We are a small firm that builds inspection vehicles to order for survey companies, about 12 a year.
Our customers need a tethered, free-swimming survey ROV that makes 3D scans inside culverts and intakes.

1. It works to 300 m (IP68), in fresh and sea water. It floats level, and rises slowly if power fails.
2. It passes an opening 750 mm wide and 1,150 mm high, and is at most 1,200 mm long with the tether's end fitting.
3. It weighs at most 110 kg in air. The crane lifts it at one point, and it may be hauled out by the tether. Each must take 2,200 N.
4. It carries the customer's sonar head: 3.7 kg, 24 V, 25 W, a barrel of 96 mm with a 4 mm index hole. The head looks all round within a minute, and at least 40° up and down.
5. It can travel pressed against a ceiling, and meet a wall, without harm to scanner, camera or propellers.
6. It moves ahead, sideways, up, down and in yaw, and makes 0.5 m/s ahead.
7. The pilot has lamps, obstacle sonar and a camera that turns at least 80° to either side.
8. It runs from our surface unit: 300 V DC, 2,700 W at the vehicle, with data and an earth core in the tether. The tether ends in a fork for a 20 mm tongue and a 12 mm pin.
9. One fitter changes a thruster or a circuit board on site within an hour, with hand tools.
10. Parts and shop time stay under €40,000 a vehicle, without sonar head, tether and surface unit. Ours is a machining and sheet-routing shop. We have no welder, and one-off tooling must stay under €10,000 in all.

**Design reasoning**

Sizes are in mm. Heights are from the floor, x runs aft from mid-length.

**What sets the loads**

1. At 300 m the sea presses with 1,025 × 9.81 × 300 = 3.0 MPa. The lift and the tether each bring 2,200 N, twice the weight. Against a ceiling, the guard takes the upward thrust and the spare buoyancy, about 150 N, perhaps on one wheel.

**An open frame without welds**

2. Two routed polypropylene sides, 15 thick, hold two 20 mm decks and a bow beam. A welded aluminium frame would be slimmer, but we have no welder. A closed hull needs large tools and stops the side thrust. Polypropylene is lighter than water, so the frame needs no foam to carry it. Decks and beam sit in rebates 3 deep and are drawn up by M6 screws into barrel nuts.

3. The lift goes through an aluminium bar on edge, 25 × 35, over a span of 192. With its M12 hole: 2,200 × 192/4 ÷ (13 × 35²/6) = 40 MPa. Its two legs stand on the upper deck. At the deck's middle about 480 of its length remains beside the openings: 1,100 × 164 ÷ (480 × 20²/6) = 6 MPa on average, perhaps three times that at the 170 mm hole. Polypropylene yields near 30 MPa, so this asks for a proof lift.

4. The tether pins to a 50 × 20 aluminium bar between the sides: 2,200 × 526/4 over its holed section gives about 40 MPa. Four M6 screws pass the pull on, 550 N each.

**Five equal thrusters**

5. Four level thrusters stand 35° off the centreline, and one is upright. Two ahead and one upright would be cheaper, but could not move sideways. At 140 N each, the four give 4 × 140 × cos 35° = 459 N ahead and at most 321 N sideways, where two of them run in reverse. At 45° both limits would be 396 N; most travel is ahead.

6. One motor size serves all. It gives 1.25 N m at 2,400 rpm, or 314 W, straight to a propeller in a 150 mm nozzle. An ideal ducted propeller would make 190 N from that, so 140 N is a fair expectation.

7. The housings are full of oil, held 0.3 bar over the water by a diaphragm. A dry housing would put 30 bar across the shaft seal. Here a common 12 × 22 × 7 lip seal is enough, which serves the cost aim.

**Getting the scanner under 1,150**

8. Two equal oil-filled rotators at right angles pan and tilt the head. Bought subsea units would take too much of the €40,000. Each has a NEMA 17 stepper and a 100:1 strain wave reducer: 0.42 × 0.5 × 100 × 0.7 = 14.7 N m. Head and arm need 5 kg × 9.81 × 0.13 m = 6.4 N m in air.

9. The pan rotator stands in a 200 mm well in the float, with its lower end at 436. On top of the cover, at 612, it would raise everything by 176 and the guard to 1,181.

**Keeping walls and ceilings off**

10. Two hoops of 20 × 3 aluminium tube carry four 125 mm wheels on top, and four rails carry two pairs of 115 mm wheels at the bow. Skids would be simpler, but drag and catch on rough concrete. With 150 N on one top wheel, the hoop sees 17,700 N mm over 371 mm³ at its pin hole, or 48 MPa in bending; the wheel's overhang of 53 adds up to 7 MPa of shear. The bow wheels stand 74 ahead of the camera's dome. The head swings up to 880, and the cross tubes start at 932. To port the hoops' clamps would meet a flat wall only at 328 from the middle, while the head, tilted fully down, reaches 346. Two acetal fenders on the port hoop's uprights therefore stand out to 360. They are clamped on at 810, over the nose's widest sweep, since their inner caps would not fit into the 7 mm between nose and upright. Pushed on against the wall, the vehicle rolls about 3° until its lower clamps touch too; at the nose's height the wall then stands 355 out.

**Floating level in two waters**

11. The float is PVC foam of 250 kg/m³, which stands 50 bar. Lighter foam lifts more, but crushes before 300 m. About 54 litres lift 54 × 0.75 = 40 kg. With the ballast under the lower deck, the centre of buoyancy lies about 63 over the centre of mass.

12. The sea adds about 2.6 kg of lift. Four bolt-on steel weights take back 4 × 0.61 = 2.4 kg.

**Dry electronics and their leads**

13. The power electronics lie in an aluminium pod of 150 outside and 134 bore. At its 7 mm seal lands the hoop stress is 2 × 3.0 × 75² ÷ (75² − 68²) = 34 MPa. The converters stand on a block that lies on thermal grease in the bore.

14. A second, smaller bottle serves the scanner. Its three leads in place of one on the pod's ring would bring the plugs from 14 apart to 8, too close for fingers.

15. Boards and sockets come out together on one cap. The tether's 300 V connector has a shell of its own, so its plug fits nothing else. Leads are tied along the frame, and the two that pan with the scanner hang in slack loops in the well.

16. Five thrusters draw 5 × 48 × 8.2 = 1,970 W, and the rest about 240 W. At 90 % conversion that is 2,450 W.

**Making 12 a year**

- Frame, decks, float layers and most brackets at the bow: routed sheet, with edge holes drilled in jigs. No tools to buy.
- Housings, caps and shafts: turned. Cradles, arms and port fenders: milled. Bars, rails and sleeves: sawn stock.
- Hoops: bent at R70 in soft temper, then aged and painted.
- Cover: ASA, vacuum-formed over one tool, with 3° of draft.
- Propellers: 60 a year, investment-cast. Their curved blades would take long on our mills.
- Bought: motors, reducers, bearings, seals, converters, connectors, lamps, cameras, dome, sonar and wheels.

**Assembly and service**

1. Build and leak-test thrusters, rotators, camera, pod and bottle on the bench.
2. Fit ballast, round lamps, pod and bottle to the lower deck; yoke, pan rotator and thrusters to the upper.
3. Close the decks and bow beam between the sides; slide in the tether bar.
4. Fit camera, sonar, bar lamps, hoops and port fenders, and plug in the leads.
5. Bolt down float and cover on steel sleeves, then add the tilt stage, head, cross tubes and wheels.
6. Trim in a tank.

A level thruster comes off downward with one plug and two M8 screws; the float stays on. The heave thruster has three screws, but its nozzle cannot drop straight down past the pod, so its way out is still to be tried. If it cannot be tilted out, the pod must be unplugged, unclamped, raised and slid out sideways first, and the hour has to cover that too. For a board, the pod or bottle must first be unclamped and raised, since their caps reach 15 and 32 below the side windows' lower edges; this too is to be tried.

**Check against the brief**

1. *300 m, IP68:* the pod's stress is low; all housings are still to be pressure-tested. *Level, slow rise:* about 0.9 kg of spare lift by estimate; to be trimmed in a tank. At depth the foam shrinks, and each 1% costs 0.54 kg of that lift, so its maker's figure for 30 bar must be had first.
2. *Size:* met; 360 + 328 = 688 wide from the port fenders to the starboard clamps, 1,005 high, 1,044 long.
3. *110 kg:* estimated at 103 kg with oil, and 106 kg with the weights for the sea; to be weighed. *2,200 N:* the metal parts have ample margin (the bars see 40 MPa and yield near 275); the plastic deck is to be proof-loaded, and so are the sides, where each tether screw bears with 550 ÷ (6 × 12) = 8 MPa.
4. *Scanner:* seat and movement are met; bored 96 with a 4 mm index pin, a full turn in 36 s and 45° each way, though the guard's tubes and wheels shade narrow strips of the scan, and the port fender at the bow, with its inner cap, hides a low patch about 18° wide as seen from the pan axis. Whether these gaps are allowed is still to be asked of the buyer. At full downward tilt the nose clears the cover by only 5 to 6 and the port hoop's bow upright by about 7, and looking about 27° off port it reaches 346 from the middle, 14 short of the port fenders' faces.
5. *Ceilings and walls:* on top and at the bow the wheels touch first, to starboard the hoops' clamps, and to port the fenders. A flat wall there stays 360 − 346 = 14 off the head at its furthest, or 355 − 346 = 9 once the vehicle has rolled onto its lower clamps. An edge that juts in between the two fenders can still reach the head while it is tilted far down, so it must be levelled near rough walls. That falls short of the need: a bar between the fenders must be added, or the buyer asked whether this rule will do. Astern there is no guard, and the tether's end fitting touches first. In a knock the port uprights bend inward: some 150 N on one fender would close the 7 mm to the nose if the cross tubes gave no help. Their help must be worked out, and the uprights braced if it is too little. Hard knocks to be tested.
6. *Motion and 0.5 m/s:* to be tested. With an estimated drag area of 0.38 m², drag is 0.5 × 1,000 × 0.38 × 0.5² = 48 N. The thrust line lies some 140 under the centre of drag, so this lifts the bow about 6°. Full thrust would use up all the righting moment. The controller therefore cuts back beyond 10°, at about 0.65 m/s. The tether's drag isn't in these sums. It pulls 111 over the thrust line, and at 0.5 m/s some 38 N of it would bring the bow to 10°; it must be worked out for the longest run. The 46 mm post between the side windows also stands in the fore thrusters' streams.
7. *Camera:* met; it turns 90°, and four lamps and a scanning sonar are fitted. The upper bow wheels and bar lamps hide part of the side view.
8. *Supply and fork:* the fork is met by a 20 mm bar and an M12 pin, and the tether's plug has contacts for data and earth; the supply is by estimate, 2,450 W at rated load, with the 90 % conversion still to be measured. All five drivers at their 10 A peak would need about 2,900 W, so they may not peak together. The controller holds the five to their rated 5 × 8.2 = 41 A in all; this limit is set in its program before the first dive.
9. *One hour:* missed for the heave thruster until a way out past the pod is worked out and tried; the rest is to be timed, the pod's boards first.
10. *€40,000 and tooling:* not costed; parts, shop hours and tools must be priced before release. Routed sheet, five equal thrusters, two equal rotators and common lip seals serve it.

The model below has no proven way out for its heave thruster, no bar between its port fenders (nor the buyer's word that it can do without) and no price yet. These hold up its release.

design.py (build123d, millimetres) builds the pieces and their assembly, and ends with product, the parts list, where each made piece names the folder of its shop programs. Its other words: bodies: what moves as one, the first standing still; joins: how the copies of a body hold; joints: a tree, each at 0 in the pose drawn; flexible: thin and springy; couples: gears, screws, belts and cables; cables: drawn only; order: each copy with the way it comes from, and how far; show: about six seconds of the product at work; yearly: how many are made in a year; spec: the ratings, loads, sizes and flows of such a product; drives: what moves each axis; tools: tool points with their payload; balances: it walks, flies, swims or balances; unit: two parts of one bought reducer or screw. Part 1 of 4:

FILE: design.py
"""Culvert survey ROV: an open plate frame under a foam float, with five thrusters, a 3D scanner and a wheeled guard cage.

The bow is at -x and the port side at -y.
"""
import functools
import itertools
import math
from collections import namedtuple

from build123d import *


SIDES = (-1, 1)
UP, DOWN = (Align.CENTER, Align.CENTER, Align.MIN), (Align.CENTER, Align.CENTER, Align.MAX)
QUARTERS, DIAGONALS, SIXTHS = (0, 90, 180, 270), (45, 135, 225, 315), tuple(range(0, 360, 60))
PITCH = {2: 0.4, 3: 0.5, 4: 0.7, 5: 0.8, 6: 1, 8: 1.25, 10: 1.5, 12: 1.75}
CLEAR = {2: 2.4, 3: 3.4, 4: 4.5, 5: 5.5, 6: 6.6, 8: 9, 12: 13}
SINK = {3: 6.5, 4: 9, 5: 9.5, 6: 11, 8: 15}  # counterbores
PORT, WIDE_PORT, PORT_PITCH = 11.11, 12.7, 1.27  # 7/16-20 and 1/2-20 UNF, for circular wet-mate connectors
BIG_PORT, BIG_PITCH = 16, 1.5  # M16 x 1.5
TIGHT, SLIDE = 0.005, 0.015  # on the radius: a bearing's interference on its ground shaft, and its room in the housing
PIN_PRESS = 0.02  # a pin's hole is reamed this much under it
SPLIT = 0.5  # each half of a clamp stops this far short of the middle

# Frame
LENGTH, SIDE_HEIGHT, SIDE_T = 840, 410, 15
INNER = 260  # from the middle to a side frame
OUTER = INNER + SIDE_T
SIDE_OUTLINE = [(-LENGTH / 2, SIDE_HEIGHT), (-LENGTH / 2, 230), (-268, 0), (360, 0), (360, 200), (LENGTH / 2, 240), (LENGTH / 2, SIDE_HEIGHT)]
SIDE_WINDOWS = [[(-352, 308), (-352, 235), (-255, 92), (-12, 92), (-58, 200), (-58, 308)],
                [(-12, 308), (-12, 205), (56, 75), (290, 75), (315, 100), (315, 308)]]
SIDE_SLOTS, SLOT_Z, SLOT_H = [(-245, 120), (-15, 85), (228, 120)], 376, 30
SPARE_HOLES = [(-240, 80), (-160, 80), (-76, 340)]
HEAD_SINK, SIDE_SINK = 7, (13, 5)  # the depth for an M6 head; the counterbore for a button head on a washer
REBATE, REBATE_ROOM, REBATE_R = 3, 0.2, 6  # every cross member is housed in the side frames
REACH = INNER + REBATE  # from the middle to a cross member's end
DECK_T, LOWER_DECK, UPPER_DECK = 20, 30, 330  # thickness and undersides
LOWER_TOP, UPPER_TOP = LOWER_DECK + DECK_T, UPPER_DECK + DECK_T
UPPER_SPAN, LOWER_SPAN = (-320, 370), (-345, 345)
UPPER_SCREWS, LOWER_SCREWS = (-295, -166, -9, 149, 300), (-215, -25, 325)
BARREL_D, BARREL_L, BARREL_IN, EDGE_DEPTH = 10, 14, 25, 34  # barrel nuts, and the edge holes that lead to them
LOWER_WINDOWS = [(-215, 0, 110, 340), (45, 0, 330, 180)]  # x, y, length, width
NOZZLE_WINDOW, HEAVE_HOLE = (110, 86), 170  # the level nozzles stand up into the upper deck; the heave thruster's intake
CABLE_HOLES, CABLE_HOLE = [(-238, 18), (-156, -86), (-47, 94)], 28
BOW_BEAM_X, BOW_BEAM_Z, BOW_BEAM_SCREWS = -386, (288, 352), (300, 340)
TETHER_BAR, TETHER_PIN_X = 50, 392  # a bar between the upper aft hoop clamps takes the tether's pull
CLEAT_AT, CLEAT, CLEAT_T, CLEAT_SCREWS, CLEAT_TIES = (288, -246), (40, 30, 50), 5, 11, (26, 42)  # the angle that the tether's whip is tied to
SPLICE_AT, SPLICE, SPLICE_SCREWS = (-120, 140), (50, 56, 18), 14  # where the bow harness branches
# Trim: with foam of FOAM_DENSITY, these weights float it level in fresh water; for the sea, a trim weight goes on each of the four stations round the middle
BALLAST, BALLAST_SCREWS, TRIM, TRIM_SCREWS = (40, 250, 25), 140, (40, 90, 25), 60
BALLAST_AT = [(240, 135, 0), (282, 135, 0), (324, 135, 0), (93, 239, 90)]  # x, y, turn
TRIM_AT, SEA_STATIONS = [(173, 197, 90), (173, 155, 90), (324, -37, 0)], [(x, s * 131, 0) for x in (-24, 18) for s in SIDES]
YOKE_X, YOKE_TOP, YOKE_BEAM, YOKE_LEG, YOKE_Y, YOKE_BOLTS = -5, 560, (25, 35), (50, 16), 96, 14
COMPASS_AT, COMPASS_D, COMPASS_L, COMPASS_SCREWS = (190, 0), 34, 130, 28  # in the float, away from motors and power

# Bow fittings
POST_T, POST_LAMP, POST_GUARD = 25, 34, 35  # thickness, bore, and from the bore to the guard's legs
POST_SPAN, POST_SHOULDER, POST_TOP, POST_BORE_Z, POST_SCREWS = (-26, 52), 110, 134, 78, (-12, 34)
POSTS_AT = [(-305.5, -203, -1), (-305.5, 203, 1), (-327.5, 30, 1)]  # x, y of the bore, side of the guard
GUARD_D, GUARD_SPAN, GUARD_LOW, GUARD_REACH, GUARD_TAIL, GUARD_THREAD = 12, 84, 32, 112, 36, 48
BAR_LAMP_X, BAR_LAMP_Y, BAR_LAMP_D, BAR_LAMP_L, BAR_LAMP_SCREWS = -410, 187, 36, 100, (-20, 20)
SPOT_SPAN, NAV_SPAN = (-392, -280), (-352, -255)
SHELF_Z, SHELF_T, SHELF_X, SHELF_Y, SHELF_SCREW = 420, 12, (-400, -318), (64, 147), 122
SONAR_AT, SONAR_D, SONAR_H, SONAR_SCREWS, SONAR_PORT = (-358, 105), 76, 92, 28, 14

# Cover and float
COVER_Z, COVER_TOP, COVER_HALF, COVER_WALL, COVER_DRAFT = 400, 612, 258, 3, 3
COVER_PLAN = [(-388, 122), (-428, 162), (-384, 300), (374, 300)]  # starboard half: recess, cheek, stern
COVER_BEND, COVER_FALL = (-165, 0), 0.27  # the top bends over between these x, and then falls
SHOULDER_R, SHOULDER_TAPER, COVER_EDGE = 58, 0.32, 10
BROW_AT, BROW_WAY = (-420, 162, 568), (-1, 0.32, 0.95)
BOW_WINDOW = [(-100, -20), (-100, 55), (-15, 55), (-15, 188), (150, 188), (150, -20)]  # y, height over the rim
WELL_AT, WELL_D = (-230, -114), 200
TUNNEL, TUNNEL_LOW = (220, 150), (244, 174)  # across and along
DIMPLE, DIMPLE_DEEP, DIMPLE_DRAFT = (54, 22), 10, 12
DIMPLES = [(156, -98), (156, 98), (268, -186), (268, 186), (108, 0)]  # four bolts and a vent
FLOAT_BOLTS, FLOAT_HOLE, FLOAT_SINK, FLOAT_WASHER = [(-105, -155), (-105, 155)], 13, (32, 12), (9, 30, 2)
SLEEVE_D, SLEEVE_WALL, INSERT_D = 12, 1.5, 12  # the bolts of float and cover draw down on sleeves, into inserts
FLOAT_LAYER, FLOAT_GAP = 64, 2  # layers of foam and their room under the cover
FOAM_DENSITY = 250  # kg/m3: the grade for 300 m, which crushes at 50 bar or more
FLOAT_MID, FLOAT_CROWN = UPPER_TOP + 2 * FLOAT_LAYER, UPPER_TOP + 3 * FLOAT_LAYER
FLOAT_BASE_PLAN = [(-358, -250), (355, -250), (355, 250), (-358, 250), (-358, 160), (-305, 160), (-305, 40), (-212, 40), (-212, -160), (-358, -160)]
FLOAT_MID_PLAN = [(-372, -244), (-30, -244), (150, -210), (355, -222), (355, 222), (150, 210), (-30, 244), (-372, 244), (-372, 158), (-305, 158), (-305, -15), (-372, -15)]
FLOAT_CROWN_PLAN = [(-358, -140), (-236, -140), (-236, -188), (88, -188), (88, 188), (-358, 188), (-358, 158), (-305, 158), (-305, -15), (-358, -15)]

# Cage
TUBE_D, TUBE_WALL = 20, 3
HOOP_VENT, HOOP_DRAIN = 3, 45  # holes in the top and this far up each leg let a hoop flood and drain
HOOP_X, HOOP_Y, HOOP_FOOT, HOOP_TOP, HOOP_R = 387, 308, 236, 942, 70
CLAMP_Z, CLAMP_W, CLAMP_H, CLAMP_CAP, CLAMP_SCREWS, CLAMP_SINK = (256, 366), 56, 30, 20, 36, (12.5, 10.5)
FENDER_Z, FENDER_T, FENDER_ROUND = 810, 52, 8  # on the port hoop's uprights: over the nose's widest sweep, and further out than it reaches
TEE_W, TEE_BRANCH, TEE_H, TEE_STOP, TEE_ROUND = 41, 33, 14, 11, 6
TEE_SCREWS, TEE_SINK, TEE_PIN = [(-14, 14), (14, 14)], 5, 5.2  # two screws clamp the branch; a third goes through the hoop, and pins the tee
CROSS_X, TOP_WHEEL_X, BOW_WHEEL_X = 130, 242, -484
TEES_X = (-TOP_WHEEL_X, -CROSS_X, CROSS_X, TOP_WHEEL_X)
RAIL, RAIL_SPAN, RAIL_Z, RAIL_SCREWS = 20, (-498, 270), (59, 322), (-230, 30, 250)
RAIL_EDGE = 0.5  # the chamfer round its sawn ends
TOP_WHEEL_D, BOW_WHEEL_D, WHEEL_W, WHEEL_HUB, WHEEL_RIM, AXLE_D, AXLE_L = 125, 115, 28, 39, 80, 12, 40

# Thrusters, about 140 N each. Along the axis
# Thrusters and rotators are full of oil, which is not drawn
THRUSTER_D, THRUSTER_SEAL_BORE, THRUSTER_SHOULDER, THRUSTER_NOSE, THRUSTER_NOSE_D = 78, 71, 68, 88, 44
STATOR_D, STATOR_BORE, STATOR_Z, STATOR_L, WINDING = 70, 51, 28, 18, 5
ROTOR_D, ROTOR_BORE, ROTOR_Z, ROTOR_L = 49.8, 40, 26, 22
SHAFT_D, SHAFT_BODY, SHAFT_END, SHAFT_TIP, PROP_SEAT = 12, 15, 133, 147, 10
REAR_BEARING, FRONT_BEARING, THRUSTER_BEARINGS_Z = (12, 17.1, 28, 8), (15, 20.4, 32, 9), (8, 68)  # 6001, 6002: bore, inner ring, outside, width
THRUSTER_SEAL, END_FLOAT = (12, 22, 7), 0.2
THRUSTER_CAP, THRUSTER_SPIGOT, THRUSTER_GROOVE, THRUSTER_CORD, THRUSTER_PORT, THRUSTER_SCREW_Z = 8, 16, 10, 2.5, 24, 5
THRUSTER_SCREW_ANGLES, ARM_ANGLES = (90, 210, 330), (40, 140, 270)
THRUSTER_PORT_ANGLES = (270, 30, 150)  # the connector; the compensator, whose port also fills the housing with oil; the anode
BRACKET_T, BRACKET_PCD, BRACKET_SINK, STRUT_W = THRUSTER_NOSE - THRUSTER_SHOULDER, 60, 8, 12
BRACKET_FOOT, BRACKET_BOLTS, EAR_T, HEAVE_PCD = 75, 176, 18, 204  # from the axis up to the deck; the ears, which are screwed on from below
NOZZLE_D, NOZZLE_BORE, NOZZLE_L, NOZZLE_PCD = 180, 150, 70, 170
PROP_Z, PROP_L, PROP_D, PROP_PITCH, PROP_BLADES, PIN_Z = 91, 43, 146, 80, 4, 94.5
DRIVE_PIN, THRUST_WASHER = 3, (10.5, 20, 2)
SHAFT_SHOULDER = PROP_Z - THRUST_WASHER[2]
BLADE = [(14, 28, 5), (30, 42, 4), (52, 56, 3), (76, 62, 2.2)]  # radius, chord, thickness
BLADE_Z, BLADE_EDGE, BLADE_ROOT, PROP_HUB, PROP_BORE = 23, 1, 2, 42, PROP_SEAT + 0.1
VECTOR, FORE_NOZZLE, AFT_NOZZLE = 35, (-215, 168), (330, 138)

# Pressure vessels: they lie across the frame
Vessel = namedtuple("Vessel", "od bore length x y z saddles shelf tray_w tray_l tongues tray_screws")
POD = Vessel(150, 134, 380, 135, -236, 135, (-125, 105), 2, 126, 338, ((-36, -14), (14, 36)), 25)
BOTTLE = Vessel(110, 98, 180, -100, -234, 115, (-200, -130), -8, 88, 140, ((-13, 13),), 6.5)
CAP_FLANGE, BLIND_FLANGE, CAP_SPIGOT, CAP_SCREW_Z, CAP_GROOVES, CAP_CORD = 16, 14, 26, 6, (12, 19), 3.5
CAP_FLOOR, CAP_SCREW_ANGLES, POD_ANODE_ANGLE = 12, (30, 150, 270), 90  # the floor of a connector cap's recess carries the tray
PRY_SLOT, PRY_LAND, BOND_WASHER = 2.5, 0.5, (5.3, 10, 0.6)  # two slots under each flange take a lever; toothed washers bond a tube to its caps
POD_RING, BOTTLE_RING = 53, 32  # the ports lie evenly on these radii, from the top toward the bow; the tether's is in the pod's centre
POD_RING_PORTS = {"aft port": WIDE_PORT, "heave": WIDE_PORT, "camera": PORT, "fore port": WIDE_PORT, "harness": WIDE_PORT, "fore starboard": WIDE_PORT,
                  "bottle": WIDE_PORT, "vent": PORT, "aft starboard": WIDE_PORT}
BOTTLE_RING_PORTS = {"tilt": PORT, "pan": PORT, "pod": WIDE_PORT, "head": PORT, "vent": PORT}
TRAY_T, TRAY_BEND, TRAY_FLANGE, TRAY_SCREW_DROP, TRAY_START, STANDOFF = 4, 5, 28, 20, 36, 10  # the looms pass the tongues, ahead of the shelf
BOARD_T, BOARD_INSET = 1.6, 4
DRIVER, CONTROLLER, SCANNER_BOARD = (74, 56), (64, 116), (96, 76)
DRIVERS_AT = [(79, -30), (79, 30), (156, -30), (156, 30), (233, -30)]
CONTROLLER_AT, MULTIPLEXER_AT, SCANNER_BOARD_AT = (305, 0), (233, 30), (90, 0)
DRIVER_PLUGS = {"48V": (-30.5, 10), "MOTOR": (7.6, 13), "HALL": (10, -23), "BUS": (32.3, -2)}
CONTROLLER_PLUGS = {"24V": (-16, 50), "SPOT LAMPS": (0, 50), "BAR LAMPS": (16, 50), "SCANNER": (-16, -50), "CAMERA": (12, -52), "SURFACE LINK": (27, 12),
                    "THRUSTER BUS": (27, -4), "COMPASS": (27, -20), "SONAR": (27, -36), "LEAK PROBE": (-27, -24)}
SCANNER_PLUGS = {"24V": (-31, 30), "SONAR HEAD": (-15, 30), "EXTENDER": (-42, -20), "POD BUS": (-30, -32),
                 "PAN MOTOR": (4, 32), "TILT MOTOR": (29, 32), "PAN ENCODER": (4, -32), "TILT ENCODER": (29, -32)}
FULL_BRICK, HALF_BRICK, BRICK_INSET, MODULE_FOOT, HEAT_PAD = (61, 117, 13), (61, 58, 13), 5, 4, 0.25
MAIN_CONVERTERS_AT, HALF_BRICKS_AT = [(80, 0), (144, 0)], [(x, s * 29.5) for x in (208, 272) for s in SIDES]
BLOCK_SPAN, BLOCK_W, BLOCK_DROP, BLOCK_ROOM = (38, 314), 118, 30, 0.1  # the converters' heat block hangs under the tray, and lies in the bore on thermal grease
BLOCK_SPACERS = [(x, s * 30) for x in (44, 308) for s in SIDES]
EXTENDER_AT, LEAK_PROBE, LEAK_PROBE_DROP = (90, 0), (24, 8, 3), 61
TRAY_EARTH, CAP_EARTH, LUG_T, LUG_REACH, LUG_TUBE = (18, -25), (0, 30), 1.6, 14, 4.2
SADDLE_T, SADDLE_WALL, SADDLE_EAR = 20, 10, 35

# Scanner. Along a rotator
PAN_AT, TILT_Z, TILT_Y, HEAD_Z = (-228, -108), 657, -108, 779
ROTATOR_D, ROTATOR_BACK, ROTATOR_FRONT, OUTPUT_END, OUTPUT_D = 78, -32, 55, 60, 24
CAN_D, CAN_L, CAN_BORE, CAN_DEEP, CAN_FLANGE, CAN_SPIGOT, CAN_PCD = 62, 60, 54.5, 38, 5, 9, 70
CAN_PORT_Z, CAN_FLAT, CAN_FLAT_END, CAN_CLOCK, CAN_GROOVE, CAN_CORD = -45.5, 29, -34.5, 15, 2.5, 2
CAN_RECESS, CAN_END, COMPENSATOR = 40, 8, (50, 18)  # the room for the lead's service loop; the end wall, and the compensator that stands on it
BLEED_Z, BLEED_SINK = 22.5, 1  # oil goes in by the compensator's port, and the air leaves here
SPLINE_D, SPLINE_W, SPLINE_PCD, TEETH_D, CUP_L, CUP_BOSS, CUP_PCD, CUP_BORE, REDUCTION = 60, 6.5, 54, 43.18, 21.4, 3.6, 19, 11, 100
ROTATOR_BEARING, ROTATOR_BEARINGS_Z, ROTATOR_SEAL = (25, 30.2, 42, 9), (25, 35.5), (OUTPUT_D, 47, 7)  # 61905
MOTOR_FACE, STEPPER_SIDE, STEPPER_L, STEPPER_HOLES, PLATE_SINK = -19, 42.3, 40, 31, 8  # NEMA 17
ENCODER_L = 7
SET_SCREW_Z, KEY_WAY, KEY_SLOT, KEY_SLOT_FLOOR = -8.8, 20, 5, -10.8  # a key reaches the wave generator's set screw at this angle
OIL_WAY = 26  # from the axis to the hole that lets oil through the motor plate
PILOT, WEB, DOWEL_D, DOWEL_R = 3, 7, 4, 8  # what an output shaft is bolted to
OUTPUT_SEAT, DOWEL_HOLE, DOWEL_SEAT = OUTPUT_D + 0.05, DOWEL_D + 0.03, DOWEL_D - PIN_PRESS
DOWEL_PLAY, SEAT_DEEP = 0.6, PILOT + 5  # a cradle's second dowel lies in a slot, this much longer than wide; the floor of both
DOWEL_L, DOWEL_IN, INDEX_Z = 10, 6, 13  # a dowel in each saddle is the datum of the barrel that lies in it
CRADLE_T, CRADLE_DROP, CRADLE_EAR, CLAMP_WALL, CRADLE_BOLTS = 36, 54, 30, 8, 64
PAN_CRADLE_Z = ROTATOR_BACK + CRADLE_T / 2  # the pan's cradle grips the foot of its barrel, so the tilt rotator's lead has room to bend over the pedestal
PEDESTAL, PEDESTAL_BOLTS, ANODE_Z = (90, 25), (-25, 0, 25), 60
FOOT_DOWELS, FOOT_DOWEL = (-37, 37), (6, 20)
ARM_W, ARM_T, HEAD_DROP, HEAD_SADDLE_T, HEAD_BOLTS = 76, 16, 62, 60, 36
HEAD_D, HEAD_SPAN, HEAD_R, HEAD_W, HEAD_H, HEAD_PORT = 96, (-45, 90), 96, 92, 156, 10
PAN_Z = TILT_Z - CRADLE_DROP + PILOT - OUTPUT_END
HEAD_Y = TILT_Y + OUTPUT_END - PILOT + ARM_T / 2

# Dome camera. Along its axis
CAMERA_X, CAMERA_Z, CAMERA_D, CAMERA_BORE, CAMERA_L, CAMERA_DEEP, CAMERA_PORT = -412, 372, 120, 101, 86, 70, (-18, 14)
DOME_R, DOME_WALL, DOME_FLANGE, DOME_CORD, COLLAR_D, COLLAR_L, COLLAR_PITCH = 55, 4.5, 6, 2.5, 127, 14, 1.5
COLLAR_LIP = DOME_R + 0.5
GIMBAL_AT, GIMBAL_T, GIMBAL_W, GIMBAL_FOOT, GIMBAL_SCREWS = (0, 0, 11), 2, 24, 26, (6, 20)  # the pivot lies ahead of the collar, so the view is clear to either side
# A servo's sizes count from the face of its horn, on its axis; its case lies along +x
SERVO_SPAN, SERVO_W, SERVO_Z, SERVO_EAR_Z, SERVO_SCREWS, SERVO_ROOM = (-5, 15), 8.5, (-21.5, -3.5), (-9.5, -8.3), (-8, 18), 0.2
HORN, HORN_SCREWS = (6, 15, 3), 5
FORK_DROP, FORK_WALL, HORN_X, CARRIER_T, CARRIER_W = 22, 4, 12.5, 2.5, 16
GIMBAL_DROP = FORK_DROP - SERVO_EAR_Z[0] + GIMBAL_T
MODULE_X, MODULE_W, MODULE_L, MODULE_SCREWS = -2, 18, 20, 6.5

# Connectors: three shells, each with its port's thread, its hexagon, the thread for its locking sleeve, and the sleeve
Shell = namedtuple("Shell", "port pitch flats spout sleeve")
MICRO, WIDE, HEAVY = Shell(PORT, PORT_PITCH, 17, 14, 20), Shell(WIDE_PORT, PORT_PITCH, 19, 16, 22), Shell(BIG_PORT, BIG_PITCH, 24, 22, 28)
SOCKET_HEX, PLUG_L = 7, 43  # a connector stands the sum of these off its face


# ---------------------------------------------------------------- helpers

def at(point, axis=(0, 0, 1), x=None):
    """A place at a point, with z along an axis."""
    return Plane(origin=point, z_dir=axis, x_dir=x).location


def round_about(radius, angles, z=0):
    return [(radius * math.cos(math.radians(a)), radius * math.sin(math.radians(a)), z) for a in angles]


def radial(radius, angles, z):
    """Places on a cylinder, z outward."""
    return [at(p, (p[0], p[1], 0)) for p in round_about(radius, angles, z)]


def corners(size, inset, centre=(0, 0)):
    return [(centre[0] + i * (size[0] / 2 - inset), centre[1] + j * (size[1] / 2 - inset)) for i in SIDES for j in SIDES]


def tapped(places, d, depth):
    """Blind tapped holes, drilled two pitches deeper."""
    with Locations(*places):
        Hole(d / 2, depth)
        Hole(round(d - PITCH[d] + 0.01, 1) / 2, depth + 2 * PITCH[d])


def drilled(places, d, depth=None):
    with Locations(*places):
        Hole(d / 2, depth)


def half_section(*points):
    """The sketch of a turned piece from its corners (radius, z); a third number chamfers that corner, a pair (across, along) as a lead-in."""
    outline = []
    for before, corner, after in zip(points[-1:] + points[:-1], points, points[1:] + points[:1]):
        if len(corner) == 2:
            outline.append(corner)
            continue
        across, along = corner[2] if isinstance(corner[2], tuple) else (corner[2], corner[2])
        for other in (before, after):
            way = (Vector(other[:2]) - Vector(corner[:2])).normalized()
            outline.append((corner[0] + across * way.X, corner[1] + along * way.Y))
    with BuildSketch(Plane.XZ) as sketch:
        Polygon(*outline, align=None)
    return sketch.sketch


def seal_groove(radius, z, cord):
    """The corners, in rising z, of a groove that squeezes an O-ring by a fifth in a bore of this radius."""
    top, root, width = radius - 0.025, radius - 0.8 * cord, round(1.33 * cord, 1)
    return [(top, z), (root, z), (root, z + width), (top, z + width)]


def seal_mouth(radius, groove, cord):
    """The corners, in rising z, of a bore's mouth: wide enough for an O-ring to pass the screw holes untouched, then a ramp to the land."""
    wide = radius + 0.24 * cord
    return [(wide, 0, 0.3), (wide, groove - 0.6 - 0.7 * cord), (radius, groove - 0.6)]


def spigot_root(radius, groove, cord):
    """The step on a cap that fills such a mouth."""
    wide = radius + 0.24 * cord - 0.05
    return [(wide, 0), (wide, groove - 0.8 - 0.7 * cord), (radius - 0.025, groove - 0.8 - 0.4 * cord)]


def rounded(points, radius, plane=Plane.XY):
    with BuildSketch(plane) as sketch:
        Polygon(*points, align=None)
        fillet(sketch.vertices(), radius)
    return sketch.sketch


def inset(points, by):
    """An anticlockwise outline moved inward."""
    moved = []
    for a, b, c in zip(points[-1:] + points[:-1], points, points[1:] + points[:1]):
        u, v = (Vector(b) - Vector(a)).normalized(), (Vector(c) - Vector(b)).normalized()
        moved.append((b[0] - by * (u.Y + v.Y) / (1 + u.dot(v)), b[1] + by * (u.X + v.X) / (1 + u.dot(v))))
    return moved


def barrel_holes(stations, along):
    """Pockets for barrel nuts at both ends of a cross member that spans the axis named, with the edge holes of their screws."""
    for station in stations:
        for side in SIDES:
            way = Vector(0, side) if along == "y" else Vector(side, 0)
            middle = Vector(station, 0, DECK_T / 2) if along == "y" else Vector(0, station, DECK_T / 2)
            drilled([middle + way * (REACH - BARREL_IN) + Vector(0, 0, DECK_T / 2)], BARREL_D + 0.1, (DECK_T + BARREL_L) / 2)
            drilled([at(middle + way * REACH, way)], CLEAR[6], EDGE_DEPTH)
            with Locations(at(middle + way * (REACH - EDGE_DEPTH), -way)):  # the drill's point
                Cone(CLEAR[6] / 2, 0, 0.3 * CLEAR[6], align=UP, mode=Mode.SUBTRACT)


def dowel_seats(places):
    drilled(places, DOWEL_SEAT, DOWEL_IN + 0.5)


def dowel_holes(places):
    drilled(places, DOWEL_HOLE, DOWEL_L - DOWEL_IN + 1)


def pry_slots(spigot):
    """Two ledges under a cap's flange, outside a spigot of this radius."""
    with Locations(*[Rot(0, 0, turn) * Pos(spigot + PRY_LAND, 0, -PRY_SLOT) for turn in (0, 180)]):
        Box(spigot, 2 * spigot, 2 * PRY_SLOT, align=(Align.MIN, Align.CENTER, Align.MIN), mode=Mode.SUBTRACT)


def ring_of_ports(radius, ports):
    """Each port's place (x, y) and thread, by its name."""
    places = round_about(radius, [90 + 360 * k / len(ports) for k in range(len(ports))])
    return {name: (place[:2], d) for (name, d), place in zip(ports.items(), places)}


def weight_holes(stations, spacing):
    return [tuple((Pos(x, y) * Rot(0, 0, turn) * Pos(0, s * spacing / 2)).position)[:2] for x, y, turn in stations for s in SIDES]


# ---------------------------------------------------------------- places of the units

def level_thruster(nozzle, side, turn):
    way = Vector(math.cos(math.radians(VECTOR)), turn * side * math.sin(math.radians(VECTOR)))
    origin = Vector(nozzle[0], side * nozzle[1], UPPER_DECK - BRACKET_FOOT) - way * (THRUSTER_NOSE + NOZZLE_L / 2)
    return at(origin, way, Vector(0, 0, 1).cross(way))


def across(vessel):
    return at((vessel.x, vessel.y, vessel.z), (0, 1, 0), (-1, 0, 0))


THRUSTER_NAMES = ["fore port", "fore starboard", "aft port", "aft starboard", "heave"]
THRUSTERS = [*(level_thruster(FORE_NOZZLE, s, 1) for s in SIDES), *(level_thruster(AFT_NOZZLE, s, -1) for s in SIDES),
             at((YOKE_X, 0, UPPER_DECK + THRUSTER_SHOULDER), (0, 0, -1), (0, 1, 0))]
EAR_BOLTS = [at((s * BRACKET_BOLTS / 2, BRACKET_FOOT - EAR_T, THRUSTER_SHOULDER + BRACKET_T / 2), (0, -1, 0)) for s in SIDES]
COMPASS = Pos(*COMPASS_AT, UPPER_DECK)
HANGER_BOLTS = [*(t * bolt for t in THRUSTERS[:4] for bolt in EAR_BOLTS), *(THRUSTERS[4] * Pos(p) for p in round_about(HEAVE_PCD / 2, ARM_ANGLES, THRUSTER_NOSE)),
                *(COMPASS * at((0, s * COMPASS_SCREWS, -EAR_T), (0, 0, -1)) for s in SIDES)]
INSERT_HOLES = FLOAT_BOLTS + DIMPLES[:4] + [tuple(bolt.position)[:2] for bolt in HANGER_BOLTS]
HEAVE_NOTCHES = [tuple((THRUSTERS[4] * Pos(p)).position)[:2] for p in round_about(NOZZLE_PCD / 2 - 2, ARM_ANGLES)]  # room for the heads of its nozzle's screws
YOKE_HOLES = [(YOKE_X + i * YOKE_BOLTS, j * YOKE_Y) for j in SIDES for i in SIDES]
POD_PORTS = {**ring_of_ports(POD_RING, POD_RING_PORTS), "tether": ((0, 0), BIG_PORT)}
BOTTLE_PORTS = ring_of_ports(BOTTLE_RING, BOTTLE_RING_PORTS)
PAN = at((*PAN_AT, PAN_Z), (0, 0, 1), (-1, 0, 0))  # a rotator's -y is toward its cradle
TILT = at((PAN_AT[0], TILT_Y, TILT_Z), (0, 1, 0), (-1, 0, 0))
HEAD = Pos(PAN_AT[0], HEAD_Y, HEAD_Z)
CAMERA = at((CAMERA_X, 0, CAMERA_Z), (-1, 0, 0), (0, -1, 0))
PEDESTAL_Y = PAN_AT[1] + CRADLE_DROP + PEDESTAL[1] / 2
PEDESTAL_H = PAN_Z + PAN_CRADLE_Z + CRADLE_T / 2 - UPPER_TOP
POSTS = [at((x, y, LOWER_TOP), (side, 0, 0), (0, side, 0)) * Pos(0, 0, -POST_T / 2) for x, y, side in POSTS_AT]
POST_HOLES = [(x, y + side * u) for x, y, side in POSTS_AT for u in POST_SCREWS]
SADDLE_HOLES = [(v.x + s * v.od / 2.5, y) for v in (POD, BOTTLE) for y in v.saddles for s in SIDES]
SPLICE_HOLES = [(SPLICE_AT[0] + s * SPLICE_SCREWS, SPLICE_AT[1]) for s in SIDES]
CLEAT_HOLES = [(CLEAT_AT[0] + s * CLEAT_SCREWS, CLEAT_AT[1] + (CLEAT[1] + CLEAT_T) / 2) for s in SIDES]
BALLAST_HOLES = weight_holes(BALLAST_AT, BALLAST_SCREWS) + weight_holes(TRIM_AT, TRIM_SCREWS)
SIDE_SCREWS = [*((x, UPPER_DECK + DECK_T / 2) for x in UPPER_SCREWS), *((x, LOWER_DECK + DECK_T / 2) for x in LOWER_SCREWS), *((BOW_BEAM_X, z) for z in BOW_BEAM_SCREWS)]
CLAMP_HOLES = [(i * HOOP_X + j * CLAMP_SCREWS / 2, z) for i in SIDES for z in CLAMP_Z for j in SIDES]
RAIL_HOLES = [(x, z) for z in RAIL_Z for x in RAIL_SCREWS]
BRIDGE_SCREW = CAMERA_D / 2 + 12
BEAM_INDEX = at((0, CAMERA_Z - CAMERA_D / 2, DECK_T / 2), (0, 1, 0))  # a dowel in the bow beam sets the camera's horizon


# ---------------------------------------------------------------- frame

def rebates():
    """In a side frame's inner face. They run on past the members' ends, for the cutter's radius."""
    lying = [(*UPPER_SPAN, UPPER_DECK), (*LOWER_SPAN, LOWER_DECK), (HOOP_X - TETHER_BAR / 2, LENGTH / 2, CLAMP_Z[1] - DECK_T / 2)]
    with BuildSketch() as plan:
        for start, end, low in lying:
            with Locations(((start + end) / 2, low + DECK_T / 2)):
                RectangleRounded(end - start + 2 * REBATE_R, DECK_T + REBATE_ROOM, REBATE_R)
        with Locations((BOW_BEAM_X, sum(BOW_BEAM_Z) / 2)):
            RectangleRounded(DECK_T + REBATE_ROOM, BOW_BEAM_Z[1] - BOW_BEAM_Z[0] + 2 * REBATE_R, REBATE_R)
    return plan.sketch


@functools.cache
def make_port_frame():
    with BuildPart() as frame:
        extrude(rounded(SIDE_OUTLINE, 38), SIDE_T, dir=(0, 0, 1))
        for window in SIDE_WINDOWS:
            extrude(rounded(window, 20), SIDE_T, dir=(0, 0, 1), mode=Mode.SUBTRACT)
        with BuildSketch():  # hand holds
            for x, length in SIDE_SLOTS:
                with Locations((x, SLOT_Z)):
                    SlotOverall(length, SLOT_H)
        extrude(amount=SIDE_T, mode=Mode.SUBTRACT)
        extrude(rebates(), REBATE, mode=Mode.SUBTRACT)
        drilled(SIDE_SCREWS + CLAMP_HOLES + RAIL_HOLES + SPARE_HOLES, CLEAR[6])
        drilled([(x, z, SIDE_T) for x, z in SIDE_SCREWS], *SIDE_SINK)
    return frame.part


def make_starboard_frame():
    with BuildPart() as frame:
        add(mirror(make_port_frame(), Plane.XY, mode=Mode.PRIVATE))
    return frame.part


def deck_blank(span, windows=()):
    with BuildSketch() as plan:
        with Locations((sum(span) / 2, 0)):
            RectangleRounded(span[1] - span[0], 2 * REACH, 8)
        for x, y, length, width in windows:
            with Locations((x, y)):
                RectangleRounded(length, width, 22, mode=Mode.SUBTRACT)
    return plan.sketch


def make_upper_deck():
    middles = [(t * Pos(0, 0, THRUSTER_NOSE + NOZZLE_L / 2)).position for t in THRUSTERS[:4]]
    with BuildPart() as deck:
        extrude(deck_blank(UPPER_SPAN), DECK_T)
        with BuildSketch(*[Plane((p.X, p.Y, 0), x_dir=Plane(t).x_dir, z_dir=(0, 0, 1)) for p, t in zip(middles, THRUSTERS)]):
            RectangleRounded(*NOZZLE_WINDOW, 8)
        extrude(amount=DECK_T, mode=Mode.SUBTRACT)
        drilled([(YOKE_X, 0)], HEAVE_HOLE)
        drilled(HEAVE_NOTCHES, CLEAR[12])
        drilled([COMPASS_AT], COMPASS_D + 1)
        drilled(CABLE_HOLES, CABLE_HOLE)
        drilled(INSERT_HOLES, INSERT_D)  # M12
        drilled(YOKE_HOLES + [(PAN_AT[0] + x, PEDESTAL_Y) for x in PEDESTAL_BOLTS], CLEAR[8])
        drilled([(PAN_AT[0] + x, PEDESTAL_Y) for x in FOOT_DOWELS], FOOT_DOWEL[0] + 0.03)
        barrel_holes(UPPER_SCREWS, "y")
    return deck.part


def make_lower_deck():
    with BuildPart() as deck:
        extrude(deck_blank(LOWER_SPAN, LOWER_WINDOWS), DECK_T)
        for side in SIDES:  # the bow corners follow the side frames' rake
            extrude(rounded([(-400, side * 300), (-400, side * 90), (-322, side * 165), (-322, side * 300)], 12), DECK_T, dir=(0, 0, 1), mode=Mode.SUBTRACT)
        drilled(POST_HOLES + SADDLE_HOLES + SPLICE_HOLES + CLEAT_HOLES, CLEAR[6])
        drilled(BALLAST_HOLES + weight_holes(SEA_STATIONS, TRIM_SCREWS), CLEAR[8])
        barrel_holes(LOWER_SCREWS, "y")
    return deck.part


def make_bow_beam():
    low, high = BOW_BEAM_Z
    boss = BRIDGE_SCREW + 12
    with BuildPart() as beam:
        with BuildSketch() as face:
            Polygon((-REACH, low), (REACH, low), (REACH, high), (boss, high), (boss, CAMERA_Z - SPLIT), (-boss, CAMERA_Z - SPLIT), (-boss, high), (-REACH, high), align=None)
            fillet([v for v in face.vertices() if abs(v.X) < INNER and v.Y == high], 8)
            with Locations((0, CAMERA_Z)):
                Circle(CAMERA_D / 2, mode=Mode.SUBTRACT)
        extrude(amount=DECK_T)
        barrel_holes(BOW_BEAM_SCREWS, "x")
        dowel_seats([BEAM_INDEX])
        tapped([at((s * BRIDGE_SCREW, CAMERA_Z - SPLIT, DECK_T / 2), (0, 1, 0)) for s in SIDES], 6, 19)
        tapped([at((s * (BAR_LAMP_Y + u), high, DECK_T / 2), (0, 1, 0)) for s in SIDES for u in BAR_LAMP_SCREWS], 5, 17)
    return beam.part


def make_tether_bar():
    with BuildPart() as bar:
        Box(TETHER_BAR, 2 * REACH, DECK_T)
        drilled([(TETHER_PIN_X - HOOP_X, 0)], CLEAR[12])
        tapped([at((i * CLAMP_SCREWS / 2, s * REACH, 0), (0, s, 0)) for s in SIDES for i in SIDES], 6, 17)
    return bar.part


def make_whip_cleat():
    length, foot, height = CLEAT
    with BuildPart() as cleat:
        with BuildSketch(Plane.YZ):
            Polygon((0, 0), (foot, 0), (foot, CLEAT_T), (CLEAT_T, CLEAT_T), (CLEAT_T, height), (0, height), align=None)
        extrude(amount=length / 2, both=True)
        drilled([(x - CLEAT_AT[0], y - CLEAT_AT[1]) for x, y in CLEAT_HOLES], 6)  # M6
        drilled([at((0, 0, z), (0, -1, 0)) for z in CLEAT_TIES], CLEAR[5], CLEAT_T + 1)
    return cleat.part


def make_camera_bridge():
    """Clamps the dome camera on the bow beam, and carries the sonar shelf."""
    ear, top, end = BRIDGE_SCREW + 12, SHELF_Z - CAMERA_Z, SHELF_SCREW + 12
    with BuildPart() as bridge:
        with BuildSketch() as face:
            Circle(CAMERA_D / 2 + SADDLE_WALL)
            Polygon((-ear, 0), (ear, 0), (end, top - 24), (end, top), (0, top), (0, SADDLE_EAR), (-ear, SADDLE_EAR), align=None)
            fillet([v for v in face.vertices() if v.Y > 1 and abs(v.X) < BRIDGE_SCREW], 6)
            Circle(CAMERA_D / 2, mode=Mode.SUBTRACT)
            split(bisect_by=Plane.XZ.offset(-SPLIT), keep=Keep.BOTTOM)
        extrude(amount=DECK_T)
        drilled([at((s * BRIDGE_SCREW, 0, DECK_T / 2), (0, 1, 0)) for s in SIDES], CLEAR[6])
        tapped([at((SHELF_SCREW, top, DECK_T / 2), (0, 1, 0))], 6, 17)
    return bridge.part


def make_sonar_shelf():
    screws = [(BOW_BEAM_X, y, SHELF_T) for y in (BRIDGE_SCREW, SHELF_SCREW)]
    with BuildPart() as shelf:
        extrude(rounded([(SHELF_X[0], SHELF_Y[0]), (SHELF_X[1], SHELF_Y[0]), (SHELF_X[1], SHELF_Y[1]), (SHELF_X[0], SHELF_Y[1])], 8), SHELF_T)
        drilled(screws, CLEAR[6])
        drilled(screws, SINK[6], HEAD_SINK)
        drilled([(SONAR_AT[0], SONAR_AT[1] + s * SONAR_SCREWS) for s in SIDES], CLEAR[5])
        drilled([(SONAR_AT[0] + SONAR_PORT, SONAR_AT[1])], 24)
    return shelf.part


def make_bow_post():
    """Holds a lamp or the navigation camera in its bore, and a guard loop beside it."""
    left, right = POST_SPAN
    with BuildPart() as post:
        with BuildSketch() as face:
            Polygon((left, 0), (right, 0), (right, POST_TOP), (POST_GUARD - 16, POST_TOP), (POST_GUARD - 16, POST_SHOULDER), (left, POST_SHOULDER), align=None)
            fillet(face.vertices().filter_by_position(Axis.Y, 1, POST_TOP), 7)
        extrude(amount=POST_T)
        drilled([(0, POST_BORE_Z)], POST_LAMP + 0.2)
        drilled([(POST_GUARD, GUARD_LOW), (POST_GUARD, GUARD_LOW + GUARD_SPAN)], CLEAR[12])
        drilled([at((0, POST_SHOULDER, POST_T / 2), (0, 1, 0))], 6, POST_SHOULDER - POST_BORE_Z)  # M6 set screw
        tapped([at((u, 0, POST_T / 2), (0, -1, 0)) for u in POST_SCREWS], 6, 17)
    return post.part


def make_guard_loop():
    with BuildPart() as guard:
        with BuildLine() as path:
            knee = GUARD_SPAN / 2 - GUARD_REACH
            Line((GUARD_TAIL, 0, 0), (knee, 0, 0))
            ThreePointArc((knee, 0, 0), (-GUARD_REACH, 0, GUARD_SPAN / 2), (knee, 0, GUARD_SPAN))
            Line((knee, 0, GUARD_SPAN), (GUARD_TAIL, 0, GUARD_SPAN))
        with BuildSketch(Plane.YZ.offset(GUARD_TAIL)):
            Circle(GUARD_D / 2)
        sweep(path=path.line)
    return guard.part


def make_lifting_yoke():
    """A bar on edge across the heave thruster's tunnel; the lifting eye stands on it."""
    with BuildPart() as yoke:
        Box(YOKE_BEAM[0], 2 * YOKE_Y + YOKE_LEG[1], YOKE_BEAM[1], align=DOWN)
        Hole(6)  # M12
        drilled([(0, s * YOKE_Y) for s in SIDES], CLEAR[8])
    return yoke.part


def make_yoke_leg():
    height = YOKE_TOP - YOKE_BEAM[1] - UPPER_TOP
    with BuildPart() as leg:
        Box(*YOKE_LEG, height, align=UP)
        tapped([at((s * YOKE_BOLTS, 0, 0), (0, 0, -1)) for s in SIDES] + [(0, 0, height)], 8, 21)
    return leg.part


def weight(size, screws):
    with BuildPart() as bar:
        Box(*size, align=DOWN)
        drilled([(0, s * screws / 2) for s in SIDES], 8)  # M8
    return bar.part


def make_ballast_bar():
    return weight(BALLAST, BALLAST_SCREWS)


def make_trim_weight():
    return weight(TRIM, TRIM_SCREWS)


# ---------------------------------------------------------------- cover and float

def cover_height(x):
    start, end = COVER_BEND
    if x < start:
        return COVER_TOP
    return COVER_TOP - COVER_FALL * ((x - start) ** 2 / (end - start) / 2 if x < end else x - (start + end) / 2)


def dimple_floor(x):
    return round(cover_height(x + DIMPLE[1] / 2) - DIMPLE_DEEP)


def creases(solid, above):
    """The sharp edges above a height."""
    sides = {}
    for face in solid.faces():
        for edge in face.edges():
            sides.setdefault(edge, []).append(face)
    return [e for e, faces in sides.items() if len(faces) == 2 and (e @ 0.5).Z > above and faces[0].normal_at(e @ 0.5).get_angle(faces[1].normal_at(e @ 0.5)) > 5]


@functools.cache
def cover_body(wall):
    """The cover as one solid that runs on below its rim; with a wall, the room inside it."""
    lean, foot = math.tan(math.radians(COVER_DRAFT)), COVER_Z - 20 - wall
    with BuildPart() as dimple:
        for rise in (-wall, 40):
            grow = 2 * (rise * math.tan(math.radians(DIMPLE_DRAFT)) + wall / math.cos(math.radians(DIMPLE_DRAFT)))
            with BuildSketch(Plane.XY.offset(rise)):
                SlotOverall(DIMPLE[0] + grow, DIMPLE[1] + grow, rotation=90)
        loft(ruled=True)
        fillet(dimple.edges().group_by(Axis.Z)[0], 3 + wall)
    with BuildPart() as body:
        for x in range(-440, 400, 55):
            top = cover_height(x) - wall * math.hypot(1, cover_height(x + 0.5) - cover_height(x - 0.5))
            low, high = (COVER_HALF - wall - (z - COVER_Z) * lean for z in (foot, top))
            with BuildSketch(Plane.YZ.offset(x)) as section:
                Polygon((-low, foot), (low, foot), (high, top), (-high, top), align=None)
                fillet(section.vertices().group_by(Axis.Y)[-1], SHOULDER_R - (COVER_TOP - cover_height(x)) * SHOULDER_TAPER - wall)
        loft()
        for z in (foot - 1, COVER_TOP + 20):
            with BuildSketch(Plane.XY.offset(z)):
                Polygon(*inset([(x, -y) for x, y in COVER_PLAN] + COVER_PLAN[::-1], wall + (z - COVER_Z) * lean), align=None)
        loft(mode=Mode.INTERSECT)
        for side in SIDES:  # the chamfered brows of the cheeks
            brow = Plane(origin=(BROW_AT[0], side * BROW_AT[1], BROW_AT[2]), z_dir=(BROW_WAY[0], side * BROW_WAY[1], BROW_WAY[2]))
            split(bisect_by=brow.offset(-wall), keep=Keep.BOTTOM)
        fillet([body.edges().sort_by_distance((COVER_PLAN[0][0], side * COVER_PLAN[0][1], COVER_Z))[0] for side in SIDES], COVER_EDGE + wall)  # the recess's corners
        fillet(creases(body.part, foot + 1), COVER_EDGE - wall)
        with Locations(*[(x, y, dimple_floor(x)) for x, y in DIMPLES]):
            add(dimple.part, mode=Mode.SUBTRACT)
        fillet(creases(body.part, foot + 1), 5 - wall)
    return body.part


def cover_openings():
    """The scanner's well and the heave thruster's tunnel, in plan; and the window in the bow."""
    with BuildSketch() as plan:
        with Locations(WELL_AT):
            Circle(WELL_D / 2)
        with Locations((YOKE_X, 0)):
            SlotOverall(*TUNNEL, rotation=90)
    like_stern = Plane((COVER_PLAN[0][0], 0, COVER_Z), x_dir=(0, 1, 0), z_dir=Vector(1, 0, 0).rotate(Axis.Y, -COVER_DRAFT))
    return plan.sketch, rounded(BOW_WINDOW, 15, like_stern)


def make_cover():
    plan, window = cover_openings()
    with BuildPart() as trim:
        Box(2 * LENGTH, 2 * LENGTH, 2 * COVER_Z)
        with Locations(*DIMPLES):
            Cylinder(CLEAR[8] / 2, COVER_TOP, align=UP)
        extrude(plan, 2 * COVER_Z)
        extrude(window, 50, both=True)
    with BuildPart() as cover:
        add(cover_body(0))
        add([cover_body(COVER_WALL), trim.part], mode=Mode.SUBTRACT)
    return cover.part


def float_plan(outline, tunnel):
    with BuildSketch() as plan:
        Polygon(*outline, align=None)
        with Locations(WELL_AT):
            Circle(WELL_D / 2, mode=Mode.SUBTRACT)
        fillet([v for v in plan.vertices() if abs(v.X - WELL_AT[0] - WELL_D / 2) > 0.01], 10)
        with Locations((YOKE_X, 0)):
            SlotOverall(*tunnel, rotation=90, mode=Mode.SUBTRACT)
    return plan.sketch


def float_slope():
    """The line (x, z) along which the foam falls away under the cover."""
    under = COVER_WALL * math.hypot(1, COVER_FALL) + FLOAT_GAP
    return [(COVER_BEND[0], COVER_TOP - COVER_WALL), *((x, cover_height(x) - under) for x in (COVER_BEND[1], LENGTH / 2))]


def above_slope(base):
    with BuildSketch(Plane.XZ) as waste:
        line = [(x, z - base) for x, z in float_slope()]
        Polygon(*line, (line[-1][0], COVER_TOP), (line[0][0], COVER_TOP), align=None)
    return waste.sketch


def make_float_base():
    with BuildPart() as layer:
        extrude(float_plan(FLOAT_BASE_PLAN, TUNNEL_LOW), FLOAT_LAYER)
        drilled([COMPASS_AT], COMPASS_D + 6)
        drilled(FLOAT_BOLTS + DIMPLES[:4], FLOAT_HOLE)
    return layer.part


WASHER_SEATS = [*((x, y, FLOAT_CROWN - FLOAT_SINK[1]) for x, y in FLOAT_BOLTS), *((x, y, dimple_floor(x) - COVER_WALL - FLOAT_WASHER[2]) for x, y in DIMPLES[:4])]


def float_pockets():
    """The floors of the middle layer's pockets: room for the cover's dimples, and the seats of the float's washers."""
    with BuildSketch(*[Plane((x, y, dimple_floor(x) - COVER_WALL - FLOAT_MID)) for x, y in DIMPLES[:4]]) as rooms:
        SlotOverall(DIMPLE[0] + 18, DIMPLE[1] + 18, rotation=90)
    with BuildSketch(*[Plane((x, y, z - FLOAT_MID)) for x, y, z in WASHER_SEATS]) as seats:
        Circle(FLOAT_SINK[0] / 2)
    return rooms.sketch.faces() + seats.sketch.faces()


def make_float_middle():
    floors = float_pockets()
    with BuildPart() as layer:
        extrude(float_plan(FLOAT_MID_PLAN, TUNNEL), FLOAT_LAYER)
        extrude(above_slope(FLOAT_MID), INNER, both=True, mode=Mode.SUBTRACT)
        extrude(floors, FLOAT_LAYER, mode=Mode.SUBTRACT)
        drilled(FLOAT_BOLTS + DIMPLES[:4], FLOAT_HOLE)
    return layer.part


def make_float_crown():
    with BuildPart() as layer:
        extrude(float_plan(FLOAT_CROWN_PLAN, TUNNEL), COVER_TOP - COVER_WALL - FLOAT_CROWN)
        extrude(above_slope(FLOAT_CROWN), INNER, both=True, mode=Mode.SUBTRACT)
        drilled(FLOAT_BOLTS, FLOAT_SINK[0])
    return layer.part


def sleeve(seat):
    """Stands on an insert in the deck, and carries the washer on this seat."""
    with BuildPart() as tube:
        Cylinder(SLEEVE_D / 2, seat[2] - UPPER_TOP, align=UP)
        Hole(SLEEVE_D / 2 - SLEEVE_WALL)
    return tube.part


def make_long_sleeve():
    return sleeve(WASHER_SEATS[0])


def make_short_sleeve():
    return sleeve(WASHER_SEATS[-1])


# ---------------------------------------------------------------- cage

def make_hoop():
    height = HOOP_TOP - HOOP_FOOT
    with BuildPart() as hoop:
        with BuildLine() as path:
            FilletPolyline((-HOOP_X, 0, 0), (-HOOP_X, 0, height), (HOOP_X, 0, height), (HOOP_X, 0, 0), radius=HOOP_R)
        with BuildSketch(Plane((-HOOP_X, 0, 0))):
            Circle(TUBE_D / 2)
            Circle(TUBE_D / 2 - TUBE_WALL, mode=Mode.SUBTRACT)
        sweep(path=path.line)
        drilled([(0, 0, height + TUBE_D / 2), *(at((s * (HOOP_X - TUBE_D / 2), 0, HOOP_DRAIN), (-s, 0, 0)) for s in SIDES)], HOOP_VENT, TUBE_D / 2)
        drilled([(x, 0, height + TUBE_D / 2) for x in TEES_X], TEE_PIN, TUBE_D + 1)
    return hoop.part


def make_cross_tube():
    """It floods through the gaps of its tees."""
    with BuildPart() as tube:
        Cylinder(TUBE_D / 2, 2 * (HOOP_Y - TEE_STOP))
        Hole(TUBE_D / 2 - TUBE_WALL)
    return tube.part


def make_rail():  # solid bar, screwed from inside the frame
    with BuildPart() as rail:
        with Locations((sum(RAIL_SPAN) / 2, 0, -RAIL / 2)):
            Box(RAIL_SPAN[1] - RAIL_SPAN[0], RAIL, RAIL)
        chamfer(rail.edges().filter_by(Axis.X, reverse=True), RAIL_EDGE)
        tapped([(x, 0) for x in RAIL_SCREWS], 6, 12)
        drilled([(BOW_WHEEL_X, 0)], 10)  # M10 for the axle
    return rail.part


def hoop_clamp_half(thickness):
    """The tube lies along y at z = 0, and the half below it."""
    with BuildPart() as half:
        with BuildSketch(Plane.XY.offset(-SPLIT)):
            RectangleRounded(CLAMP_W, CLAMP_H, 4)
        extrude(amount=SPLIT - thickness)
        Cylinder(TUBE_D / 2, CLAMP_H, rotation=(90, 0, 0), mode=Mode.SUBTRACT)
        drilled([(s * CLAMP_SCREWS / 2, 0) for s in SIDES], CLEAR[6])
    return half.part


def make_hoop_clamp_base():
    return hoop_clamp_half(HOOP_Y - OUTER)

def make_hoop_clamp_cap():
    with BuildPart() as cap:
        add(hoop_clamp_half(CLAMP_CAP))
        drilled([(s * CLAMP_SCREWS / 2, 0, -CLAMP_CAP) for s in SIDES], *CLAMP_SINK)
    return cap.part


def make_port_fender():
    """The outer half of a clamp on an upright; a hoop clamp's cap is the inner half."""
    with BuildPart() as fender:
        with BuildSketch(Plane.XY.offset(-SPLIT)):
            RectangleRounded(CLAMP_W, CLAMP_H, FENDER_ROUND + 0.5)
        extrude(amount=SPLIT - FENDER_T)
        fillet(fender.edges().group_by(Axis.Z)[0], FENDER_ROUND)
        Cylinder(TUBE_D / 2, CLAMP_H, rotation=(90, 0, 0), mode=Mode.SUBTRACT)
        tapped([(s * CLAMP_SCREWS / 2, 0, -SPLIT) for s in SIDES], 6, 17)
    return fender.part


def tee_plan():
    run = TEE_W / 2
    side = [(run, -TEE_H), (run, run), (TEE_H, TEE_BRANCH)]
    return rounded(side + [(-x, y) for x, y in side[::-1]], TEE_ROUND + 0.5, Plane.XY.offset(-SPLIT))


def tee_half(hole):
    """The hoop runs along x and the branch along +y, both at z = 0; the half lies below."""
    plan = tee_plan()
    with BuildPart() as half:
        extrude(plan, SPLIT - TEE_H)
        fillet(half.edges().group_by(Axis.Z)[0], TEE_ROUND)
        Cylinder(TUBE_D / 2, TEE_W + 2, rotation=(0, 90, 0), mode=Mode.SUBTRACT)
        Cylinder(TUBE_D / 2, TEE_BRANCH + 1, rotation=(90, 0, 0), align=DOWN, mode=Mode.SUBTRACT)
        Hole(TEE_PIN / 2)
        drilled(TEE_SCREWS, hole)
    return half.part


def make_tee_lower():
    return tee_half(5)  # M5


def make_tee_upper():
    with BuildPart() as half:
        add(tee_half(CLEAR[5]))
        drilled([(x, y, -TEE_H) for x, y in TEE_SCREWS], SINK[5], TEE_SINK)
    return half.part


def make_axle_stub():
    length = TEE_BRANCH - TEE_STOP
    with BuildPart() as stub:
        revolve(half_section((5, 0), (TUBE_D / 2, 0, 0.5), (TUBE_D / 2, length, 0.5), (5, length)), Axis.Z)  # M10 through
    return stub.part


# ---------------------------------------------------------------- thruster, all of it

THRUSTER_ROOT = spigot_root(THRUSTER_SEAL_BORE / 2, THRUSTER_GROOVE, THRUSTER_CORD)
SHAFT_TRACK = THRUSTER_BEARINGS_Z[1] + FRONT_BEARING[3] + 1  # where the seal's track begins


def make_thruster_housing():
    r, land, seat, nose = THRUSTER_D / 2, THRUSTER_SEAL_BORE / 2, STATOR_D / 2 + 0.025, THRUSTER_NOSE_D / 2 - 0.025
    stack_end = STATOR_Z + STATOR_L
    floor, bearing, seal = stack_end + WINDING + 2, THRUSTER_BEARINGS_Z[1], THRUSTER_NOSE - THRUSTER_SEAL[2]
    race, lip, shoulder = FRONT_BEARING[2] / 2 + SLIDE, THRUSTER_SEAL[1] / 2, bearing + FRONT_BEARING[3] + END_FLOAT
    with BuildPart() as housing:
        revolve(half_section(
            *seal_mouth(land, THRUSTER_GROOVE, THRUSTER_CORD)[::-1], (r, 0, 0.5), (r, THRUSTER_SHOULDER, 1), (nose, THRUSTER_SHOULDER), (nose, THRUSTER_NOSE, 1),
            (lip, THRUSTER_NOSE, (0.3, 0.8)), (lip, seal), (9.5, seal), (9.5, shoulder + 1), (14, shoulder + 1), (14, shoulder), (race, shoulder),
            (race, bearing), (race + 2, bearing - 2), (race + 2, floor), (seat - 1, floor), (seat - 1, stack_end), (seat, stack_end),
            (seat, THRUSTER_SPIGOT + 3), (land, THRUSTER_SPIGOT + 1)), Axis.Z)
        drilled(radial(r, THRUSTER_SCREW_ANGLES, THRUSTER_SCREW_Z), CLEAR[4], 6)
        tapped(round_about(BRACKET_PCD / 2, THRUSTER_SCREW_ANGLES, THRUSTER_SHOULDER), 5, 9.5)
    return housing.part


def make_thruster_cap():
    spigot, race, floor = THRUSTER_SEAL_BORE / 2 - 0.025, REAR_BEARING[2] / 2 + SLIDE, THRUSTER_BEARINGS_Z[0]
    with BuildPart() as cap:
        revolve(half_section(
            (0, -THRUSTER_CAP), (THRUSTER_D / 2, -THRUSTER_CAP, 3), (THRUSTER_D / 2, 0, 0.5), *THRUSTER_ROOT,
            *seal_groove(THRUSTER_SEAL_BORE / 2, THRUSTER_GROOVE, THRUSTER_CORD), (spigot, THRUSTER_SPIGOT, 0.8),
            (race, THRUSTER_SPIGOT, 0.5), (race, floor), (10, floor), (10, floor - 2), (0, floor - 2)), Axis.Z)
        connector, compensator, stud = round_about(THRUSTER_PORT, THRUSTER_PORT_ANGLES, -THRUSTER_CAP)
        drilled([connector], WIDE_PORT)
        drilled([compensator], PORT)
        tapped([at(stud, (0, 0, -1))], 6, 12)
        pry_slots(THRUSTER_ROOT[0][0])
        tapped(radial(THRUSTER_ROOT[0][0], THRUSTER_SCREW_ANGLES, THRUSTER_SCREW_Z), 4, 8)
    return cap.part


def make_thruster_shaft():
    """Knurled under the rotor's hub, and threaded M8 at the tip. The front bearing passes clear over the seal's track."""
    rear_seat, front_seat, body, collar = REAR_BEARING[0] / 2 + TIGHT, FRONT_BEARING[0] / 2 + TIGHT, SHAFT_BODY / 2, ROTOR_Z + ROTOR_L + 2
    rear, front = THRUSTER_BEARINGS_Z[0] + REAR_BEARING[3], THRUSTER_BEARINGS_Z[1]
    with BuildPart() as shaft:
        revolve(half_section(
            (0, THRUSTER_BEARINGS_Z[0]), (rear_seat, THRUSTER_BEARINGS_Z[0], 0.5), (rear_seat, rear), (body - 0.25, rear, 0.3), (body - 0.25, ROTOR_Z - 1), (body, ROTOR_Z), (body, collar),
            (body + 1.5, collar, 0.3), (body + 1.5, front, 0.3), (front_seat, front), (front_seat, SHAFT_TRACK, 0.5), (SHAFT_D / 2, SHAFT_TRACK),
            (SHAFT_D / 2, SHAFT_SHOULDER, (0.3, 0.9)), (PROP_SEAT / 2, SHAFT_SHOULDER),
            (PROP_SEAT / 2, SHAFT_END - 3, 0.5), (3, SHAFT_END - 3), (3, SHAFT_END), (4, SHAFT_END), (4, SHAFT_TIP, 0.8), (0, SHAFT_TIP)), Axis.Z)
        drilled([at((0, 0, PIN_Z), (1, 0, 0))], DRIVE_PIN - PIN_PRESS)
    return shaft.part


def make_rotor_hub():
    bore, seat, end = SHAFT_BODY / 2 - 0.02, ROTOR_BORE / 2 - 0.015, ROTOR_Z + ROTOR_L
    with BuildPart() as hub:
        revolve(half_section((bore, ROTOR_Z, 0.5), (seat, ROTOR_Z, 0.5), (seat, end), (seat + 2, end), (seat + 2, end + 2, 0.3), (bore, end + 2, 0.5)), Axis.Z)
    return hub.part


def struts(*lengths):
    """A hub for the housing's nose, with three struts that reach the nozzle."""
    with BuildSketch() as face:
        Circle(THRUSTER_D / 2 - 1)
        for angle, length in zip(ARM_ANGLES, lengths):
            with Locations(Rot(0, 0, angle) * Pos(length / 2, 0)):
                SlotCenterToCenter(length, STRUT_W)
        fillet([v for v in face.vertices() if math.hypot(v.X, v.Y) < THRUSTER_D / 2], 7)
    return face.sketch
